**Kick-off: inside door release lever**

We need the inside release lever for a mid-range vehicle's front door: the part an occupant pulls to open the door. It will be supplied ready to fit, to the assembly line and as a spare. This project covers one hand only, 60,000 a year. Cost matters, but the lever is in plain sight and must look like satin metal, with no tool marks on the face seen when it is at rest.

**What it fits**
- The housing opening is 93 mm wide with a half-round base of 46.5 mm radius. Its edge is 2 mm thick and flush with the lever's face. The other end can follow the lever.
- The pivot pin is 5 mm in diameter, 10 mm beyond the base of the opening and 9.5 mm behind the face. Clearance on the pin is to be 0.05 to 0.2 mm after finishing.
- A return spring of 0.4 N m needs a catch about 10 mm from the pin.
- A housing stop ends the swing at 35 degrees. The stop, bumper and side cheeks can be placed to suit.
- The latch rod is 4 mm steel, its end bent square with a 3 mm inside radius and 16 mm long. It runs along the door, away from the hand. Its height can be set to suit.
- Room: 145 mm long at rest, with the rod connected, and 65 mm deep behind the face through the whole swing.

**What it must do**
- Draw the rod at least 18 mm against 40 N, with no more than 40 N at the hand, spring included.
- Give two or three fingers a space at least 50 mm wide and 15 mm high at its middle.
- Take a 300 N pull against the stop without yielding, from -30 to +80 °C.
- Put no more than 20 N on the rod in a 30 g sideways shock.
- Let the fitter connect the rod by hand, without tools. The connection must then resist 50 N pushing it sideways out of the lever.

Processes and suppliers are open.

# The design

**What the hand, the latch and a crash ask**

1. **Three load cases.** In normal use, 40 N on the rod must cost no more than 40 N at the hand. In abuse, 300 N at the grip, 63.5 mm from the pin, puts 300 × 0.0635 = 19 N m on pin and stop. In a side impact the lever's own mass pulls the rod, so light weight is a safety matter.

**Getting 18 mm of rod travel from 35 degrees**

2. **The arm climbs into the door.** A flat arm, with its eye level with the pin, moves mostly across the rod. Even if the arm fills the 145 mm length limit, its eye is only 66 mm from the pin and draws 66 × (1 - cos 35°) = 12 mm. I set the eye 38.9 mm beyond the pin and 25 mm deeper. That is 46 mm away, 33 degrees off the rod's line, and it draws 46 × (cos 33° - cos 68°) = 21 mm.

3. **Grip distance follows from hand force.** The rod's lever about the pin grows from 25 to 43 mm during the swing. At the grip that is 40 × 25 / 63.5 = 16 N, rising to 27 N. The spring adds 0.4 / 0.0635 = 6 N. These figures hold for a hand that follows the grip's arc. If it pulls straight out of the door, its lever shrinks to 53 mm at 18 mm of rod travel and 50 mm at the end of the swing. With the spring, that takes 39 N and 42 N.

**Keeping the loop square in its opening**

4. **Two limbs on the pin.** A short lug and the long arm stand 24 mm apart, each with a bore. With the arm alone, its 10.9 mm bore, opened by mould draft, would let the grip wander about 0.7 mm sideways in a 1.5 mm gap. With two bores it is at most 63.5 × 0.09 / 24 = 0.24 mm. The lug's outer side and a 9 mm boss on the arm locate the lever between the cheeks.

5. **Both limbs arch over the housing edge.** The pin lies behind the housing, so lug and arm are hollowed underneath as goosenecks. Their roofs slope at 35 degrees. At full swing they lie flat, 4.3 mm behind the face, and rest on the stop. One pair of faces gives both clearance over the 2 mm edge and the end stop.

**Metal look without metal weight**

6. **Plated PC-ABS, not zinc.** The product weighs about 44 g. At 30 g that is 0.044 × 30 × 9.81 = 13 N, acting an estimated 28 mm from the pin, so the rod sees 13 × 28 / 25 = 15 N. Zinc is about six times as dense and would give about 90 N in this shape. With half the volume it would still pull more than the 20 N allowed. Copper, nickel and satin chromium, 30 microns in all, give the look.

**Carrying the pull round a finger opening**

7. **A solid, rounded grip.** It is about 19 mm broad and 6.3 mm thick at the middle. Coring its back would put rib edges under the fingers. Held at legs 64 mm apart, it bends with 300 × 64 / 8 = 2,400 N mm. On a section modulus of about 82 mm³ that is 29 MPa. A thicker grip would be stiffer but slower to cool and more likely to sink.

8. **Deep legs, slotted from the rim.** The legs are 7.5 to 11 mm deep, too thick to mould solid beside 2 to 3 mm walls. Four slots, 2.2 mm high, core each leg from outside, where the housing hides them at rest.

9. **A lip ties the legs to the limbs.** It is 3.5 mm thick and runs along the base side of the opening. Its crest lies in one slope with the tops of lug and arm at their roots, so the load meets no step there. Radii of 4 mm join its back to the limbs' outer walls, and radii of 2 mm run along the legs.

10. **Limbs as cored boxes.** The lug is 13 mm wide, with 2.2 mm walls round an X-shaped rib and a barrel for the bore. The arm is 9.5 mm wide, with pockets from above and below, and narrows to 6 mm at the eye. Two thin cross ribs tie lug and arm together.

11. **A lipped peg catches the spring.** It stands on the arm's inner side, 9.8 mm from the pin. The spring leg presses with 0.4 / 0.0098 = 41 N, 2.7 mm out. Even on the 4.8 mm waist that bends with only 10 MPa, and the lip keeps the leg from slipping off.

**Holding the rod**

12. **A separate acetal clip.** A rod in a bare hole would wear the plating and still need a keeper. A snap hook moulded on the lever would have to flex under a hard metal coat. The clip swivels in the 6.5 mm eye, takes the bent rod end in its hollow stem and snaps a jaw over the straight part. The rod end fills the stem and backs the barb, so fitting the rod locks the clip.

**Making the two pieces**

- **Lever:** injection moulded, opening square to the show face. At about a minute a shot, 60,000 take 1,000 hours, so one cavity is enough.
  - Slides on both sides form the necks, leg slots, bores and eye. The parting of lug and arm runs through pivot, peg and eye. Draft is 0.5 to 3 degrees, with 0.15 in the pivot bores and none in the short eye.
  - The gate is at the middle of the grip's back, so melt runs from thick to thin and the fronts meet between lug and arm, not across the grip or a leg. The gate is milled flush before plating.
  - Ejectors bear only on the back. Bores are moulded 0.06 mm over size for the coat.
- **Rod clip:** injection moulded in red acetal. Two slides form the stem's bore and the jaw's seat. It is not coated.
- **Bought parts:** none. Pin, spring, stop, bumper and rod belong to the door.

**Putting it together**

1. Inspect the plating and gauge both pivot bores with one pin.
2. Push the clip into the eye from the arm's outer side until the barb snaps out. Check that it swivels, then pack.
3. In the vehicle, set lever and spring in the housing, push the pin through and hook the spring behind the peg.
4. Put the rod end into the stem, then turn the clip 165 degrees until the jaw snaps over the rod.

**Check against the brief**

The model still lacks one change that this table asks for before release: its overstressed spots are not yet thickened.

| Target | Verdict |
|---|---|
| Fit in the 93 mm opening | Met: 90 mm wide, 1.5 mm gap a side |
| 145 mm long, 65 mm deep | Met: 131 mm at rest, over the clip on its rod (the lever alone is 118 mm); about 59 mm at full swing |
| Swing of 35 degrees | Met at nominal size, even if the housing edge has a square corner. Between lug and arm, a square back edge on the lever's flange would foul it by about 0.25 mm on the way out. That edge is bevelled by 1 mm and clears the corner by √(11.57² + 8²) - √(10² + 9.5²) = 0.27 mm, less 0.03 mm of plating and 0.05 mm of play on the pin; the mould's parting dips with it. The 0.19 mm left must cover the tolerances of lever and housing; the housing's are to be asked of the buyer |
| Pin clearance 0.05 to 0.2 mm | Met at nominal size only: 0.09 mm at the bores' inner ends. A draft of 0.5 degrees would open it to about 0.3 mm at the outer mouths, so the bores' cores taper by only 0.15 degrees: 0.09 + 2 × 13 × tan 0.15° = 0.16 mm. The 0.04 mm left each way must cover the spread of moulding and coat; it is to be measured on plated samples and the cores corrected to suit |
| Spring catch | Met: 9.8 mm from the pin |
| Rod travel 18 mm | Met: 21 mm |
| Hand force 40 N | To be tested: over the 18 mm asked, 39 N for a pull straight out of the door, spring included but not friction. Over the last 3 mm of travel such a pull rises to 42 N; one that follows the grip stays at 33 N. Friction must be worked out before release; if it takes the 39 N past 40, the eye must move nearer the pin, as the travel has 3 mm to spare |
| Finger space 50 × 15 mm | Met: about 59 × 17 mm |
| 300 N without yielding | Missed locally: the limb roots, the neck roofs and a corner of the lug's first pocket reach an estimated 50 to 70 MPa. PC-ABS yields at about 50 MPa at 23 °C and 33 at 80 °C. I expect a lasting set of about 0.15 mm at 80 °C, and the plating may craze there. Before release, those spots must be thickened until none passes 33 MPa, which makes the worst 70 / 33 = 2.1 times as strong, and 300 N pulls at 80 °C, and at -30 °C where plated PC-ABS is more brittle, must bear out the estimate. The sizes, what their weight adds in a crash and whether the show face sinks in front of them are still to be worked out |
| 20 N on the rod at 30 g | Met by estimate: 15 N |
| Rod fitted by hand | To be tested: about 25 N by thumb expected |
| 50 N sideways on the connection | To be tested: the barb bears 42 MPa, but on one side only, and with no rod end in the stem to back it, the root of the jaw's leg starts to yield at an estimated 16 N. The 50 N is asked with the rod connected, when its end keeps the jaw from tilting; the root's stress in that state is still to be worked out, and the leg thickened there if it yields, before the test |
| Satin metal look, clean face | To be tested on first plated parts |
| Cost | Not costed: mould, moulding and plating must be priced first |

**Trade-offs I accept**

- The grip gives about 5 mm under a 300 N pull.
- The leg slots show when the lever is pulled, and plate thinly inside.
- The clip fits a 4 mm rod only.

**Still open**

- The thick spot where legs meet lip may sink slightly. If that shows on the face, the spot must be cored.
- With a frozen latch, a hand pull much over 25 N can dent the clip's stem. The rod end passes through the eye, so it still draws the latch. The buyer must say what pull the stem has to stand; the eye may need to be longer.

design.py (build123d, millimetres) builds the pieces and their assembly, and ends with product, the parts list, where each made piece names the folder of its shop programs. Its other words: bodies: what moves as one, the first standing still; joins: how the copies of a body hold; joints: a tree, each at 0 in the pose drawn; holds_by: the pair that keeps a setting, or hand, or load; order: each copy with the way it comes from, and how far; show: about six seconds of the product at work; stands: false if it is held, hung or bolted down; mounted: what a wall, door or bench holds; part_of: the larger machine; yearly: how many are made in a year; spec: the ratings, loads, sizes and flows of such a product.

FILE: design.py
"""Inside door release lever of a vehicle, with its rod clip. It lies on its show face; the mould opens along Z."""
from functools import cache
from math import atan2, cos, degrees, radians, sin, tan

from build123d import *


DRAFT, LIMB_DRAFT, RIB_DRAFT, SLIDE_DRAFT = 1.5, 1, 0.5, 0.5
WALL = 2.5
EDGE_R, FLOOR_R = 0.5, 0.4
MARK_DEPTH = 0.3

# Loop, centred on the origin
LOOP_R = 45
CROWN_R = 150  # the show face bows toward the cabin
FACE_EDGE_R = 1.6
FACE_T, FLANGE_T = 1.2, 2.5
PARTING = 2  # behind the show face
GRIP_EDGE = [(0, 17), (30, 13.6), (47, 5)]  # (x, y): tangent arcs
CORNER_R = 3
# Sections of the grip (x, y near, y far, top); its thickness is held to 6.3 for a sound moulding
GRIP_ROWS = [(0, -2.7, 17.4, 6.3), (6.5, -2.8, 17.3, 6.4), (13, -3, 16.8, 6.8), (19.5, -3.4, 15.9, 7.4),
             (26, -4.4, 14.8, 8.3), (32.5, -7, 13.3, 9.3), (39, -9, 11, 9.7), (45.5, -9, 7.3, 9.9)]
GRIP_WIDEST = 1.5  # behind the show face
LEG_R, LEG_END, LEG_LEAN = 30.2, 6, 12
LEG_TOP = 14.2  # the back of the leg lies 7.5 behind the show face at the rim and 11 at the opening
LEG_FALL = [(-24.5, LEG_TOP), (-40, -3)]  # (y, z): the leg curves down to the flange
LEG_BEND_R, LEG_EDGE_R = 14, 1.4
# Slots core the legs from the rim, which the housing covers at rest; solid legs this deep need gas injection
LEG_SLOTS = [(36, (2.8, 10.4), (-4, 10.4)), (34.5, (-8, 10.2), (-12, 9.8)),  # the x of each floor, and (y, z) of both ends
             (31, (-16, 9.3), (-19, 8.9)), (25, (-22.8, 8.1), (-26.4, 7))]
LEG_SLOT_W, LEG_SLOT_R = 2.2, 0.8
SEAM_Y, SEAM_XS = -13.2, (-8, 2.3)
LEG_SEAM_X = (32, 40.5)  # on the legs the line stands proud, so that it is no notch
SEAM = [(0, -0.15), (0.6, 0.2), (-0.6, 0.2)]

# Finger opening and the lip along it
OPENING_R, OPENING_Y, OPENING_BOW_R, OPENING_DRAFT = 32.2, -2.2, 280, 3
LIP_Y, LIP_BOW_R, LIP_T, LIP_TOP, LIP_END = -19.7, 100, 3.5, 20, -14.7
LIP_CORNER_R, GRIP_CORNER_R = 6, 2
LIP_EDGE_R = 0.8  # where the fingers pass its crest
LIP_LEAN = 22  # the show face is scooped up to the lip
LIP_END_FALL, LIP_END_R = 65, 1  # its ends run down into the legs
LIP_ENDS = Plane((0, LIP_END, LEG_TOP + 1)).rotated((-LIP_END_FALL, 0, 0))

# Cross ribs
RIB_T, RIB_TOP, RIB_Y, BOW_RIB_R, RIB_DIP_R, RIB_DIP = 1.1, 24.5, -30.2, 38.6, 14, 4

# Pivot, spring peg and eye lie in one plane, which is the parting of lug and arm
TOP = 28  # of the lug
ARM_KNEE, ARM_SLOPE = (-32, 28), 11  # (y, z): from here the top of the arm climbs into the door
PIVOT_Y, PIVOT_Z = -56.5, 9.5
PIVOT_D = 5.15  # running fit on the door's 5 mm pivot pin after plating
BORE_DRAFT = 0.15  # 0.25 would open the lug's outer mouth past the 0.2 allowed on the pin
LEAD_IN = 0.4  # at the outer mouth of each bore
HUB_R = 5.2
BELLY_Z = PIVOT_Z - HUB_R
EYE_Y, EYE_R = -95.4, 5.7
EYE_Z = ARM_KNEE[1] + (ARM_KNEE[0] - EYE_Y) * tan(radians(ARM_SLOPE)) - EYE_R / cos(radians(ARM_SLOPE))
HEIGHT = EYE_Z + EYE_R
EYE_D = 6.5
RISE = degrees(atan2(EYE_Z - PIVOT_Z, PIVOT_Y - EYE_Y))
AXES = Plane((0, PIVOT_Y, PIVOT_Z), x_dir=(1, 0, 0), z_dir=(0, sin(radians(RISE)), cos(radians(RISE))))

# Roots: the pull passes from the legs and the lip into the outer walls of lug and arm
ROOT = [(LIP_Y, 1), (LIP_Y, LIP_TOP), ARM_KNEE]  # (y, z): the crest of the lip and the tops of both lie in one slope
CREST = Plane((0, LIP_Y, LIP_TOP), z_dir=(0, ARM_KNEE[1] - LIP_TOP, LIP_Y - ARM_KNEE[0]))
BLEND_R, SIDE_BLEND_R = 2, 4  # along the legs and round the ends of the lip; from the back of the lip into the walls
ROOT_Z = (3.5, 26)  # the blends lie between these heights

# Necks: lug and arm arch over the edge of the housing, which is 2 thick and flush with the show face
SWING = 35  # until the roofs of both necks meet the stop in the housing
LUG_NECK_Y, ARM_NECK_Y, NECK_R = -38.3, -37, 2
NECK_Y, NECK_FLOOR, NECK_FALL = -48, 1.1, 15  # the floor falls toward the pivot, as the rim of the flange does
BEVEL, BEVEL_R = 1, 64  # between lug and arm the flange's back edge must pass the housing's; the radius lets the bevel follow the bowed face

# Lug
LUG_X0, LUG_X1, LUG_WALL = -22.5, -9.5, 2.2
LUG_X = (LUG_X0 + LUG_X1) / 2
LUG_KINK_Y, LUG_KINK = -26, 40  # its walls turn in toward the lip
LUG_KNEE_Y, LUG_NOSE = -48.5, 14.3  # its top falls to the tip
LUG_RADII = [0, 0, 4, 6, 3.5, 5, 0, 0]  # round its side view, from the root
CROSS_Y, CROSS_ANGLE, CROSS_T = -46, 26, 1.8
LUG_FLOOR, BARREL_R = 11.3, 4.4

# Arm
ARM_X0, ARM_X1, TIP_X0 = 14.5, 24, 18
ARM_X = (ARM_X0 + ARM_X1) / 2
ARM_STEP_Y = (-80.2, -85.2)
ARM_PLAN = [(TIP_X0, EYE_Y - EYE_R - 4), (ARM_X1, EYE_Y - EYE_R - 4), (ARM_X1, LIP_END), (ARM_X0, LIP_END), (ARM_X0, ARM_STEP_Y[0]), (TIP_X0, ARM_STEP_Y[1])]
ARM_RADII = [0, 0, 12, 3.5, 5.5, 5, 0, 0]  # round its side view, from the root
ARM_POCKETS = [(-17, -29.2, 5, 0.9), (-31.2, -34.6, 3.8, 0.9), (-36.8, -74.7, 4, 1.2)]  # (y from, y to, width, corner)
RECESS_DEPTH, RECESS_FLOOR, ROOT_FLOOR = 15, 17.5, 5.5  # the floors of the pockets
CORINGS = [(ARM_X, -46.5, -52.3, 4, 16.5), (ARM_X, -60.7, -73.5, 4, 17.5),  # (x, y from, y to, width, depth of the roof under the top of the arm):
           (ARM_X, -76.7, -81, 4, 3), (21, -83, -90, 2, 3)]  # pockets in the underside
BOSS_D, BOSS_H, PIP_D, PIP_H = 9, 1.4, 2, 0.3
PEG_AT = 9.8  # from the pivot toward the eye
PEG = [(0.5, 0), (0.5, 3.5), (-2.7, 2.4), (-3.8, 3), (-5.3, 1.8), (-5.3, 0)]  # (x, radius): root, waist, lip, tip

LEG_MARK = (38.5, -5, 6)
ARM_MARKS = [(16.2, -52.5, 2.5), (18.3, -80, 5)]
LIP_MARKS = [(0, -25.5, 5), (ARM_X, -25.3, 3.5)]
FLOOR_MARK, CROSS_MARK, BARREL_MARK = (LUG_X, -32.5, 4), (LUG_X, -45, 2.5), (LUG_X, -55.8, 4)

# Rod clip, about the stem's axis (X); x = 0 is the outer face of the arm
ROD_D, BEND_R = 4, 3  # the door's latch rod, and the inside of its square bend
SEAT_D = ROD_D - 0.1  # the jaw grips the rod
PLAY = 0.15
STEM_D = EYE_D - 0.3  # running fit in the plated eye, also with the rod in
STEM_L = ARM_X1 - TIP_X0 + PLAY
HEAD_L, HEAD_TIP_D = 2.2, 5.6
CLIP_TIP = -STEM_L - HEAD_L
BARB, TONGUE_W = 0.55, 2.6  # the barb stands past the eye on a tongue under the stem, off the line of the rod's pull
SLOT_W, SLOT_Z = 1.6, -1.2  # on each side of the tongue, out through the wall so that no feather edge bears in the eye
COLLAR_R, COLLAR_X, SADDLE_X = 6, 1.2, 3.5
ROOT_R = 0.9  # between stem and leg
JAW_R, JAW_X, JAW_Y = 3.4, 6.8, (10, 18.5)
CLIP_LEG_Z = ROD_D / 2 + 0.1  # the leg lies beside the rod
THROAT, MOUTH_TURN = 0.9 * ROD_D, 15
JAW_CORE = (3, 0.6, 1.3, 3.4)  # (x, z, width, height): a pocket between web and seat
CLIP_TURN = -15
ROD_WAY = Vector(0, 1, 0).rotate(Axis.X, CLIP_TURN)
ON_ROD = -180 - CLIP_TURN  # the turn that lays the jaw, mouth first, on the rod, which runs on past the tip of the arm


def side(x):
    """A plane at x to sketch on in (y, z)."""
    return Plane.YZ.offset(x)


def outline(points, radii):
    """Adds a polygon with rounded corners to the open sketch."""
    with BuildLine() as line:
        FilletPolyline(*points, radius=radii, close=True)
    make_face(line.edges())


def arm_top(y):
    return ARM_KNEE[1] + (ARM_KNEE[0] - y) * tan(radians(ARM_SLOPE))


def under_arm_top(depth):
    """The plane that lies so deep under the top of the arm."""
    return Plane((0, ARM_KNEE[0], ARM_KNEE[1] - depth)).rotated((-ARM_SLOPE, 0, 0))


def neck_roof(y, above=0):
    """The height of the roof of a neck, or of a face so far above it; at full swing it lies along the housing."""
    return PIVOT_Z + (y - PIVOT_Y) * tan(radians(SWING)) + (above - HUB_R) / cos(radians(SWING))


def lug_plan(inset, end):
    """The plan (x, y) of the lug, so far inside its walls, from the lip to y = end."""
    wall = [(0, end), (0, LUG_KINK_Y), ((LIP_END - LUG_KINK_Y) * tan(radians(LUG_KINK)), LIP_END)]
    return [(LUG_X1 - inset + dx, y) for dx, y in wall] + [(LUG_X0 + inset + dx, y) for dx, y in wall[::-1]]


def behind_face(depth):
    """All that lies deeper than this behind the show face."""
    return Solid.make_cylinder(CROWN_R - depth, 300, Plane((0, -150, CROWN_R), x_dir=(0, 0, 1), z_dir=(0, 1, 0)))


@cache
def opening(grow=0):
    """The finger opening, wider at the show face; grown by the lip's thickness it is the back of the lip."""
    low, high, lean = -2, ROOT_Z[1] + 1, tan(radians(LIP_LEAN))
    with BuildPart() as plug:
        with BuildSketch(Plane.XY.offset(low)):
            Circle(OPENING_R + grow)
            with Locations((0, OPENING_Y - OPENING_BOW_R)):
                Circle(OPENING_BOW_R, mode=Mode.INTERSECT)
        extrude(amount=high - low, taper=OPENING_DRAFT)
        with Locations((0, LIP_Y + LIP_BOW_R, (low + high) / 2)):
            Cone(*(LIP_BOW_R + grow + (LIP_TOP - z) * lean for z in (low, high)), high - low, mode=Mode.INTERSECT)
        corners = [e for e in plug.edges() if e.bounding_box().size.Z > LIP_TOP]
        fillet([e for e in corners if e.center().Y < LIP_END], LIP_CORNER_R + grow)
        fillet([e for e in corners if e.center().Y > LIP_END], GRIP_CORNER_R)
    return plug.part


def leg():
    """The right leg of the loop."""
    with BuildPart() as post:
        with BuildSketch(Plane.XZ.rotated((0, 0, -70))):
            outer = LOOP_R + 0.1
            Polygon((LEG_R, 0), (outer, 0), (outer - TOP * tan(radians(DRAFT)), TOP), (LEG_R + TOP * tan(radians(LEG_LEAN)), TOP), align=None)
        revolve(axis=Axis.Z, revolution_arc=90)
        with BuildSketch(side(0)):
            outline([(LEG_END + 2, LEG_FALL[1][1]), (LEG_END, LEG_TOP), *LEG_FALL], [0, 0, LEG_BEND_R, 0])
        extrude(amount=2 * LOOP_R, mode=Mode.INTERSECT)
        fillet([e for e in post.edges() if e.center().Y > 0 and e.bounding_box().size.Z > LEG_TOP / 2], CORNER_R)
        back = post.faces().filter_by(Plane.XY).sort_by(Axis.Z)[-1]
        fillet([e for e in back.edges() if e.bounding_box().size.Y > 1], LEG_EDGE_R)
    return post.part


def under_crest():
    """All under the sloping crest of the lip, up to its ends."""
    with BuildPart() as room:
        Box(2 * LOOP_R, 2 * LOOP_R, 2 * ROOT_Z[1])
        split(bisect_by=CREST, keep=Keep.BOTTOM)
        split(bisect_by=LIP_ENDS, keep=Keep.BOTTOM)
    return room.part


def legs_and_lip():
    """Both legs and the lip, blended into each other and into the outer walls of lug and arm."""
    with BuildPart() as between:  # all inside those walls
        with BuildSketch(Plane.XY.offset(-3)):
            Polygon((ARM_X1 - 1, NECK_Y), (ARM_X1 - 1, 0), (LUG_X1, 0), *lug_plan(1, NECK_Y)[3:], align=None)
        extrude(amount=HEIGHT)
    walls = drafted(lug_plan(0, NECK_Y), LIMB_DRAFT) + drafted(ARM_PLAN, LIMB_DRAFT)
    legs = [(one - between.part).split(Plane.XY.offset(ROOT_Z[0])) for one in (leg(), leg().mirror(Plane.YZ))]

    def corners(a, b):
        """The inside corners of the frame in which a meets b."""
        inside = [e for e in frame.edges() if ROOT_Z[0] + 0.01 < e.center().Z < ROOT_Z[1] - 0.01 and between.part.distance_to(e @ 0.5) > 0.01]
        return [e for e in inside if a.distance_to(e @ 0.5) + b.distance_to(e @ 0.5) < 0.001]

    with BuildPart() as frame:
        add([walls, opening(LIP_T)])
        with Locations((0, 0, sum(ROOT_Z) / 2)):
            Box(2 * LOOP_R, 2 * LOOP_R, ROOT_Z[1] - ROOT_Z[0], mode=Mode.INTERSECT)
        add(between.part, mode=Mode.SUBTRACT)
        fillet(corners(walls, opening(LIP_T)), SIDE_BLEND_R)
        add(under_crest(), mode=Mode.INTERSECT)
        ends = frame.faces().filter_by(LIP_ENDS)
        fillet([end.edges().sort_by(lambda e: abs(e.center().X))[-1] for end in ends], LIP_END_R)
        bare = frame.part
        add(legs)
        fillet(corners(bare, Compound(legs)), BLEND_R)
        add(opening(LIP_T) & under_crest() & between.part)
    return frame.part


def loop_back():
    """Flange, legs, lip and grip, a little over size."""
    with BuildPart() as back:
        for reach, depth in ((LOOP_R, FACE_T), (LIP_END, FLANGE_T)):
            add(Solid.make_box(2.2 * LOOP_R, LOOP_R + reach + 1, TOP, Plane((-1.1 * LOOP_R, -LOOP_R - 1, -1))) - behind_face(depth))
        add(legs_and_lip())
        for x, near, far, top in [(-x, *rest) for x, *rest in GRIP_ROWS[:0:-1]] + GRIP_ROWS:
            widest = x**2 / (2 * CROWN_R) + GRIP_WIDEST
            with BuildSketch(side(x)), Locations(((near + far) / 2, widest)):
                Ellipse((far - near) / 2, top - widest)
        loft()
    return back.part


def loop():
    """The D-shaped loop: its back, trimmed to the rim, the opening and the rounded show face."""
    with BuildPart() as ring:
        with BuildSketch(Plane.XY.offset(-1)) as plan:
            with BuildLine():
                (x1, y1), (x2, y2) = GRIP_EDGE[1:]
                middle = ThreePointArc((x1, y1), GRIP_EDGE[0], (-x1, y1))
                TangentArc((-x1, y1), (-x2, y2), tangent=middle % 1)
                Polyline((-x2, y2), (-x2, -x2), (x2, -x2), (x2, y2))
                TangentArc((x1, y1), (x2, y2), tangent=-(middle % 0))
            make_face()
            Circle(LOOP_R, mode=Mode.INTERSECT)
            fillet([v for v in plan.vertices() if v.Y > 1 and abs(v.X) > x1 + 1], CORNER_R)
        extrude(amount=ROOT_Z[1] + 1.5, taper=DRAFT)
        add(opening(), mode=Mode.SUBTRACT)
        add(behind_face(0), mode=Mode.INTERSECT)
        fillet(ring.faces().filter_by(GeomType.CYLINDER).sort_by(SortBy.AREA)[-1].edges(), FACE_EDGE_R)
        add(loop_back(), mode=Mode.INTERSECT)
        crest = ring.faces().filter_by(CREST).sort_by(SortBy.AREA)[-1]
        fillet([e for e in crest.edges() if opening().distance_to(e @ 0.5) < 0.01], LIP_EDGE_R)
    return ring.part


def drafted(plan, angle):
    """A prism on the plan (x, y), true to size at the parting of lug and arm."""
    with BuildPart() as prism:
        with BuildSketch(Plane.XY.offset(-1)):
            Polygon(*plan, align=None)
        extrude(amount=HEIGHT + 4)
        draft(prism.faces().filter_by(Plane.YZ), AXES, angle)
        step_z = PIVOT_Z + (PIVOT_Y - sum(ARM_STEP_Y) / 2) * tan(radians(RISE))
        draft([f for f in prism.faces() if 0.3 < abs(f.normal_at().Y) < 0.99], Plane.XY.offset(step_z), angle)
        fillet([e for e in prism.edges() if e.bounding_box().size.Z > TOP], 1.5)
    return prism.part


def limb(plan, profile, radii):
    """Lug or arm: its plan (x, y), drafted away from the parting, cut to its side view (y, z)."""
    with BuildPart() as under_draft:
        with Locations((0, NECK_Y, 0)):
            Box(2 * LOOP_R, NECK_Y - EYE_Y + EYE_R + 1, HEIGHT + 2, align=(Align.CENTER, Align.MAX, Align.MIN))
        add(drafted(plan, -LIMB_DRAFT), mode=Mode.SUBTRACT)
    with BuildPart() as bar:
        add(drafted(plan, LIMB_DRAFT))
        with BuildSketch(side(0)):
            outline(profile, radii)
        extrude(amount=LOOP_R, both=True, mode=Mode.INTERSECT)
        top = bar.faces().filter_by(lambda f: f.normal_at().Z > 0.98).sort_by(SortBy.AREA)[-1]
        fillet([e for e in top.edges() if e.bounding_box().size.Y > 0.01], EDGE_R)
        add(under_draft.part, mode=Mode.SUBTRACT)
    return bar.part


def neck(wall_y, inner, outer):
    """The hollow under lug or arm, up to its wall at wall_y, drafted from the inner side at x = inner out to x = outer."""
    floor = [(y, NECK_FLOOR + (y - NECK_Y) * tan(radians(NECK_FALL))) for y in (wall_y, PIVOT_Y)]
    with BuildPart() as hollow:
        with BuildSketch(side(inner)):
            outline([(y, neck_roof(y)) for y in (PIVOT_Y, wall_y)] + floor, [0, NECK_R, NECK_R, 0])
        extrude(amount=outer - inner)
        way = Plane((inner, 0, 0), z_dir=(inner - outer, 0, 0))
        draft(hollow.faces().filter_by(Plane.YZ, reverse=True), way, SLIDE_DRAFT)
    return hollow.part


def necks(reach):
    """Both hollows, from just inside lug and arm out to reach."""
    return neck(LUG_NECK_Y, LUG_X1 + 0.4, -reach), neck(ARM_NECK_Y, ARM_X0 - 0.4, reach)


def flange_bevel():
    """All that the bevel takes off the back edge of the flange, between lug and arm."""
    start = FLANGE_T - BEVEL
    rim = LOOP_R - (1 + start) * tan(radians(DRAFT))
    room = Solid.make_box(ARM_X0 - LUG_X1, 6, 3, Plane((LUG_X1, -LOOP_R - 1, 1)))
    return room - Solid.make_cone(BEVEL_R + start, BEVEL_R + start - 5, 5, Plane((0, BEVEL_R - rim, 0)))


def leg_slots(reach):
    """The steel of the slots in the left and the right leg, out to reach."""
    with BuildPart() as blades:
        for x, start, end in LEG_SLOTS:
            with BuildSketch(side(x)):
                SlotCenterPoint((Vector(start) + Vector(end)) / 2, end, LEG_SLOT_W)
            extrude(amount=reach - x, taper=-SLIDE_DRAFT)
        fillet([e for e in blades.edges() if e.bounding_box().max.X < LOOP_R], LEG_SLOT_R)
    return blades.part.mirror(Plane.YZ), blades.part


def bore(y, z, d, mouth, far, taper=0):
    """A bore along X of size d at its far end, with a lead-in at its mouth; 0.5 over length at both ends."""
    out = 1 if mouth > far else -1
    wide = d / 2 + abs(mouth - far) * tan(radians(taper))
    with BuildPart() as core:
        with BuildSketch(Plane((0, y, z))):
            Polygon((far - out / 2, 0), (far - out / 2, d / 2), (mouth - out * LEAD_IN, wide), (mouth + out / 2, wide + LEAD_IN + 0.5), (mouth + out / 2, 0), align=None)
        revolve(axis=Axis((0, y, z), (1, 0, 0)))
    return core.part


def bores():
    """The pivot bores of lug and arm, and the eye."""
    pivots = [bore(PIVOT_Y, PIVOT_Z, PIVOT_D, *ends, BORE_DRAFT) for ends in ((LUG_X0, LUG_X1), (ARM_X1 + BOSS_H, ARM_X0))]
    return *pivots, bore(EYE_Y, EYE_Z, EYE_D, ARM_X1, TIP_X0)


def rounded_floor(cell, way=-1):
    """The steel of a pocket, with the rim of its floor rounded."""
    edges = [e for f in cell.faces() if way * f.normal_at().Z > 0.1 for e in f.edges()]
    return cell.fillet(FLOOR_R, [e for e in edges if edges.count(e) == 1])


def pockets(plan, top, floor, radii, barrel=False):
    """The room in a limb: its plan sunk from the level top to a floor (y, z) that runs from the root to the tip."""
    with BuildPart() as room:
        extrude(Pos(Z=top + 0.1) * plan, amount=ROOT_FLOOR - top - 0.2, taper=LIMB_DRAFT)
        with BuildSketch(side(0)) as step:
            outline([(0, 0), (0, floor[0][1]), *floor, (EYE_Y, 0)], [0, 0, *radii, 0])
            if barrel:
                with Locations((PIVOT_Y, PIVOT_Z)):
                    Circle(BARREL_R)
                fillet([v for v in step.vertices() if abs(v.X - PIVOT_Y) < BARREL_R], 1)
        extrude(amount=LOOP_R, both=True, mode=Mode.SUBTRACT)
    return room.solids().sort_by(Axis.Y)

def lug():
    """The short pivot lug: two walls round an X-shaped rib, with a floor that arches over the neck and a barrel for the bore."""
    tip, hump = PIVOT_Y - HUB_R, LUG_NECK_Y + WALL
    profile = [*ROOT, (LUG_KNEE_Y, TOP), (tip, LUG_NOSE), (tip, BELLY_Z), (NECK_Y, BELLY_Z), (NECK_Y, 1)]
    foot = hump - (neck_roof(hump, WALL) - LUG_FLOOR) / tan(radians(SWING))
    floor = [(hump + 0.6, ROOT_FLOOR), (hump, neck_roof(hump, WALL)), (foot, LUG_FLOOR), (EYE_Y, LUG_FLOOR)]
    with BuildSketch() as cells:
        Polygon(*lug_plan(LUG_WALL, tip + LUG_WALL), align=None)
        with Locations((LUG_X, CROSS_Y)):
            for way in (1, -1):
                Rectangle(CROSS_T, 30, rotation=way * CROSS_ANGLE, mode=Mode.SUBTRACT)
    left, *middle, right = cells.faces().sort_by(Axis.X)
    rounded = [f.fillet_2d(1, f.vertices()) for f in middle] + [f.fillet_2d(0.6, f.vertices()) for f in (left, right)]
    with BuildPart() as part:
        add(limb(lug_plan(0, tip - 4), profile, LUG_RADII))
        *others, at_root = pockets(Sketch(rounded), TOP, floor, [1, NECK_R + WALL, 3, 0], barrel=True)
        add([*others, rounded_floor(at_root)], mode=Mode.SUBTRACT)
    return part.part

def arm():
    """The long arm, with the thrust boss outside and the peg for the door's spring inside."""
    tip = EYE_Y - EYE_R
    belly = [(tip, EYE_Z - EYE_R * tan(radians(45 - RISE / 2))), (PIVOT_Y - HUB_R * tan(radians(RISE / 2)), BELLY_Z), (NECK_Y, BELLY_Z)]
    profile = [*ROOT, (tip - 0.2, arm_top(tip - 0.2)), *belly, (NECK_Y, 1)]
    with BuildPart() as part:
        add(limb(ARM_PLAN, profile, ARM_RADII))
        for y0, y1, width, corner in ARM_POCKETS:
            with BuildSketch(mode=Mode.PRIVATE) as cell, Locations((ARM_X, (y0 + y1) / 2)):
                RectangleRounded(width, y0 - y1, corner)
            level = ROOT_FLOOR if y1 > ARM_NECK_Y else RECESS_FLOOR
            floor = [(PIVOT_Y, level), (EYE_Y, arm_top(EYE_Y) - RECESS_DEPTH)]
            add(rounded_floor(pockets(cell.sketch, arm_top(y1), floor, [20, 0])[0]), mode=Mode.SUBTRACT)
        for x, y0, y1, width, roof in CORINGS:
            with BuildSketch(Plane.XY.offset(arm_top(y1) - roof + 0.5)), Locations((x, (y0 + y1) / 2)):
                RectangleRounded(width, y0 - y1, 0.8)
            steel = extrude(amount=-TOP, taper=-RIB_DRAFT, mode=Mode.PRIVATE).solid()
            add(rounded_floor(steel.split(under_arm_top(roof), Keep.BOTTOM), 1), mode=Mode.SUBTRACT)
        with BuildSketch(side(ARM_X1 - 0.5)), Locations((PIVOT_Y, PIVOT_Z)):
            Circle(BOSS_D / 2)
        extrude(amount=BOSS_H + 0.5)
        peg = AXES.from_local_coords((ARM_X0, -PEG_AT))
        with BuildSketch(AXES.shift_origin(peg)):
            outline(PEG, [0, 0, 0.5, 1, 0.6, 0])
        revolve(axis=Axis(peg, (1, 0, 0)))
        with BuildSketch(side(ARM_X1 - 0.5)), Locations((peg.Y, peg.Z)):
            Circle(PIP_D / 2)
        extrude(amount=PIP_H + 0.5)
    return part.part


def ribs():
    """The straight and the bowed rib that tie lug and arm together; they dip in the middle."""
    middle = (LUG_X1 + ARM_X0) / 2
    with BuildPart() as part:
        with BuildSketch(Plane.XY.offset(RIB_TOP)):
            Circle(BOW_RIB_R + RIB_T / 2)
            Circle(BOW_RIB_R - RIB_T / 2, mode=Mode.SUBTRACT)
            with Locations((0, RIB_Y)):
                Rectangle(LOOP_R, RIB_T)
            with Locations((middle, RIB_Y)):
                Rectangle(ARM_X0 - LUG_X1 + 1.4, TOP, mode=Mode.INTERSECT)
        extrude(amount=1 - RIB_TOP, taper=-RIB_DRAFT)
        with Locations((middle, RIB_Y, ROOT_FLOOR)):  # a land between the straight rib and the lip
            Box(ARM_X0 - LUG_X1 + 1, 2 * WALL, ROOT_FLOOR, align=(Align.CENTER, Align.MIN, Align.MAX))
        with Locations((middle, RIB_Y, RIB_TOP - RIB_DIP + RIB_DIP_R)):
            Cylinder(RIB_DIP_R, LOOP_R, rotation=(90, 0, 0), mode=Mode.SUBTRACT)
    return part.part


def pin(mark, z, length):
    """The print of an ejector pin, from its face at z up or down, with draft."""
    x, y, d = mark
    return Solid.make_cone(d / 2, d / 2 + 0.03 * abs(length), abs(length), Plane((x, y, z), z_dir=(0, 0, length)))


def make_lever():
    """One moulding in plating-grade PC-ABS; side cores form the bores, the necks and the slots in the legs."""
    with BuildPart() as lever:
        add([lug(), arm(), ribs()])
        add(behind_face(PARTING), mode=Mode.INTERSECT)
        add(opening(LIP_T / 2), mode=Mode.SUBTRACT)
        add(loop())
        # Ejector marks and seams
        on_leg = pin(LEG_MARK, LEG_TOP - MARK_DEPTH, 1)
        add([on_leg, on_leg.mirror(Plane.YZ), pin(CROSS_MARK, TOP - MARK_DEPTH, 1), pin(FLOOR_MARK, ROOT_FLOOR - MARK_DEPTH, 1)], mode=Mode.SUBTRACT)
        add([pin(mark, arm_top(mark[1]) - 1, 2).split(under_arm_top(MARK_DEPTH)) for mark in ARM_MARKS], mode=Mode.SUBTRACT)
        add([pin(mark, ROOT_FLOOR - MARK_DEPTH, LIP_TOP - ROOT_FLOOR) - opening(LIP_T - MARK_DEPTH) for mark in LIP_MARKS], mode=Mode.SUBTRACT)
        add(pin(BARREL_MARK, PIVOT_Z + BARREL_R + 0.2, -1.5))
        with BuildSketch(side(LEG_SEAM_X[0])), Locations((SEAM_Y, LEG_TOP)):
            Polygon(*SEAM, align=None, rotation=180)
        ridge = extrude(amount=LEG_SEAM_X[1] - LEG_SEAM_X[0])
        mirror(ridge, Plane.YZ)
        with BuildSketch(Plane.XZ.offset(BOW_RIB_R + RIB_T)), Locations([(x, x**2 / (2 * CROWN_R) + FLANGE_T) for x in SEAM_XS]):
            Polygon(*SEAM, align=None)
        extrude(amount=LOOP_R - BOW_RIB_R, mode=Mode.SUBTRACT)
        # Necks, slots and bores, then the bevel
        add([*necks(LOOP_R), *leg_slots(LOOP_R + 1), *bores()], mode=Mode.SUBTRACT)
        add(flange_bevel(), mode=Mode.SUBTRACT)
    return lever.part


def rod_seat():
    """The seat for the rod in the jaw, with its throat and lead-in, and the pocket beside it."""
    with BuildPart() as seat:
        with BuildSketch(Plane.XZ.offset(-JAW_Y[1] - 1)), Locations(Location((JAW_X, 0), -MOUTH_TURN)):
            Circle(SEAT_D / 2)
            Polygon((THROAT / 2, 0), (-THROAT / 2, 0), (-THROAT / 2, -1.7), (-JAW_R, -5), (JAW_R + 1, -5), (THROAT / 2, -1.7), align=None)
        extrude(amount=JAW_Y[1] - JAW_Y[0] + 2)
        with BuildSketch(Plane.XZ.offset(-JAW_Y[1] - 1)), Locations(JAW_CORE[:2]):
            RectangleRounded(*JAW_CORE[2:], 0.5)
        extrude(amount=JAW_Y[1] - JAW_Y[0] - 1, taper=SLIDE_DRAFT)
    return seat.part


def stem_bore():
    """The bore for the bent end of the rod, which keeps the tongue out. The bend rests in its flared mouth and so sets the depth."""
    tip, mouth = [(x, ROD_D / 2 + (x + STEM_L) * tan(radians(SLIDE_DRAFT))) for x in (CLIP_TIP - 1, JAW_X - ROD_D / 2)]
    with BuildPart() as core:
        with BuildSketch():
            outline([(tip[0], 0), tip, mouth, (mouth[0], COLLAR_R), (JAW_X, COLLAR_R), (JAW_X, 0)], [0, 0, BEND_R, 0, 0, 0])
        revolve(axis=Axis.X)
        split(bisect_by=side(SADDLE_X + 0.1), keep=Keep.BOTTOM)
    return core.part


def tongue_slots():
    """The two slots that free the tongue from the stem."""
    with BuildPart() as slots:
        with BuildSketch(Plane.XY.offset(SLOT_Z)), Locations((COLLAR_X - 0.15, 0)), GridLocations(0, TONGUE_W + SLOT_W, 1, 2):
            RectangleRounded(COLLAR_X - CLIP_TIP + 1, SLOT_W, 0.5, align=(Align.MAX, Align.CENTER))
        extrude(amount=-COLLAR_R, taper=-LIMB_DRAFT)
    return slots.part


def make_rod_clip():
    with BuildPart() as clip:
        # Saddle under the bend of the rod; it runs on as a web under the leg
        with BuildSketch():
            Polygon((COLLAR_X, -JAW_R - 1), (SADDLE_X, -JAW_R - 1), (SADDLE_X, JAW_Y[1] + 1), (COLLAR_X, JAW_Y[1] + 1), align=None)
        extrude(amount=JAW_R + 1, both=True, taper=RIB_DRAFT)
        with BuildSketch(side(0)):
            Circle(JAW_R)
            Rectangle(JAW_Y[1], 2 * JAW_R, align=(Align.MIN, Align.CENTER))
        extrude(amount=JAW_X, mode=Mode.INTERSECT)
        # Stem, rounded into the leg
        with BuildSketch():
            outline([(CLIP_TIP, 0), (COLLAR_X + 1, 0), (COLLAR_X + 1, STEM_D / 2), (-STEM_L, STEM_D / 2), (CLIP_TIP, HEAD_TIP_D / 2)], [0, 0, 0, 0, 0.4])
        revolve(axis=Axis.X)
        with BuildSketch(Plane.XY.rotated((-45, 0, 0))):
            x, r = COLLAR_X + 0.1, STEM_D / 2 - 0.05
            outline([(PLAY, 1), (x + 1, 1), (x + 1, r + 1.2), (x, r + 1.2), (x, r), (PLAY, r)], [0, 0, 0, 0, ROOT_R, 0])
        revolve(axis=Axis.X, revolution_arc=90)
        # Collar, on the side away from the leg
        with BuildSketch(Plane.XY.rotated((90 + DRAFT, 0, 0))):
            outline([(PLAY - 0.05, 1), (SADDLE_X - 0.6, 1), (SADDLE_X - 0.6, JAW_R - 0.1), (COLLAR_X, JAW_R + 0.9),
                     (COLLAR_X - 0.2, COLLAR_R), (PLAY + 0.05, COLLAR_R)], [0, 0, 0, 1, 0.3, 0])
        revolve(axis=Axis.X, revolution_arc=120)
        # Barb
        with BuildSketch(Plane.XY.rotated((-125, 0, 0))):
            crest = EYE_D / 2 + BARB
            Polygon((CLIP_TIP + 0.4, 1), (-STEM_L, 1), (-STEM_L, crest), (-STEM_L - 0.3, crest), (CLIP_TIP + 0.4, HEAD_TIP_D / 2), align=None)
        revolve(axis=Axis.X, revolution_arc=70)
        # Leg and jaw
        with BuildSketch(Plane.XY.offset(CLIP_LEG_Z)):
            outline([(COLLAR_X + 1, 0), (SADDLE_X - 0.4, 0), (JAW_X - 0.9, JAW_Y[0]), (JAW_X, JAW_Y[0]), (JAW_X, JAW_Y[0] + 1), (COLLAR_X + 1, JAW_Y[0] + 1)],
                    [0, 0, 1, 0, 0, 0])
        extrude(amount=JAW_R - CLIP_LEG_Z)
        with BuildSketch(Plane.XZ.offset(-JAW_Y[0])), Locations((JAW_X, 0)):
            Circle(JAW_R)
            Rectangle(JAW_X - COLLAR_X - 1, 2 * JAW_R, align=(Align.MAX, Align.CENTER))
        extrude(amount=JAW_Y[0] - JAW_Y[1])
        add([rod_seat(), stem_bore(), tongue_slots()], mode=Mode.SUBTRACT)
    return clip.part


if __name__ == "__main__":
    assembly = Compound(children=[
        Location((0, 0, 0)) * make_lever(),  # Lever-1
        Location((ARM_X1, EYE_Y, EYE_Z), (CLIP_TURN, 0, 0)) * make_rod_clip(),  # Rod clip-1
    ])

# The housing, stop, pin, spring and rod belong to the door. There the eye, 46 from the pin, swings from 33 to 68 degrees
# off the line of the rod and draws it 21 along the door; 40 N on the rod asks 16 to 27 N at the grip, beside the spring.
# At 30 g sideways the lever's own mass pulls the rod with 15 N, so the latch stays shut.
product = {
    "name": "Inside door release lever with rod clip",
    "yearly": 60000,
    "pieces": {
        "Lever": {"folder": "lever", "material": "PC-ABS", "finish": "satin chrome"},
        "Rod clip": {"folder": "rod_clip", "material": "acetal (POM)", "finish": "#f5302e plastic"},
    },
    "part_of": "vehicle door",
    "stands": False,
    "mounted": ["Lever-1"],  # the door holds it on its pin, on which the whole product turns through SWING; no piece of it stands still
    "bodies": {"lever": ["Lever-1"], "clip": ["Rod clip-1"]},
    "joins": [["Rod clip-1", "Lever-1", "snap"]],
    "joints": [{"name": "swivel", "type": "hinge", "on": "lever", "moves": "clip", "at": [ARM_X1, EYE_Y, EYE_Z], "axis": [1, 0, 0], "holds_by": "load"}],
    "order": [{"put": ["Lever-1"]}, {"put": ["Rod clip-1"], "from": [1, 0, 0], "travel": 12}],
    "show": [
        {"move": {"swivel": ON_ROD}, "seconds": 1.5},
        *[{"move": {"swivel": ON_ROD + swing}, "seconds": 0.75} for swing in (SWING, 0, SWING, 0)],
        {"move": {"swivel": 0}, "seconds": 1.5},
    ],
    "spec": {
        "size": [2 * LOOP_R, 118, 41],
        "grams": 44,
        "use": "vehicle",
        "celsius": [-30, 80],
        "loads": [  # an abusive pull against the door's stop, and the pull of the rod on its line beside the arm
            {"on": "Lever-1", "newtons": 300, "way": [0, 0, -1], "at": [0, 7, GRIP_ROWS[0][3]]},
            {"on": "Rod clip-1", "newtons": 40, "way": list(ROD_WAY), "at": [ARM_X1 + JAW_X, EYE_Y, EYE_Z]},
        ],
    },
}
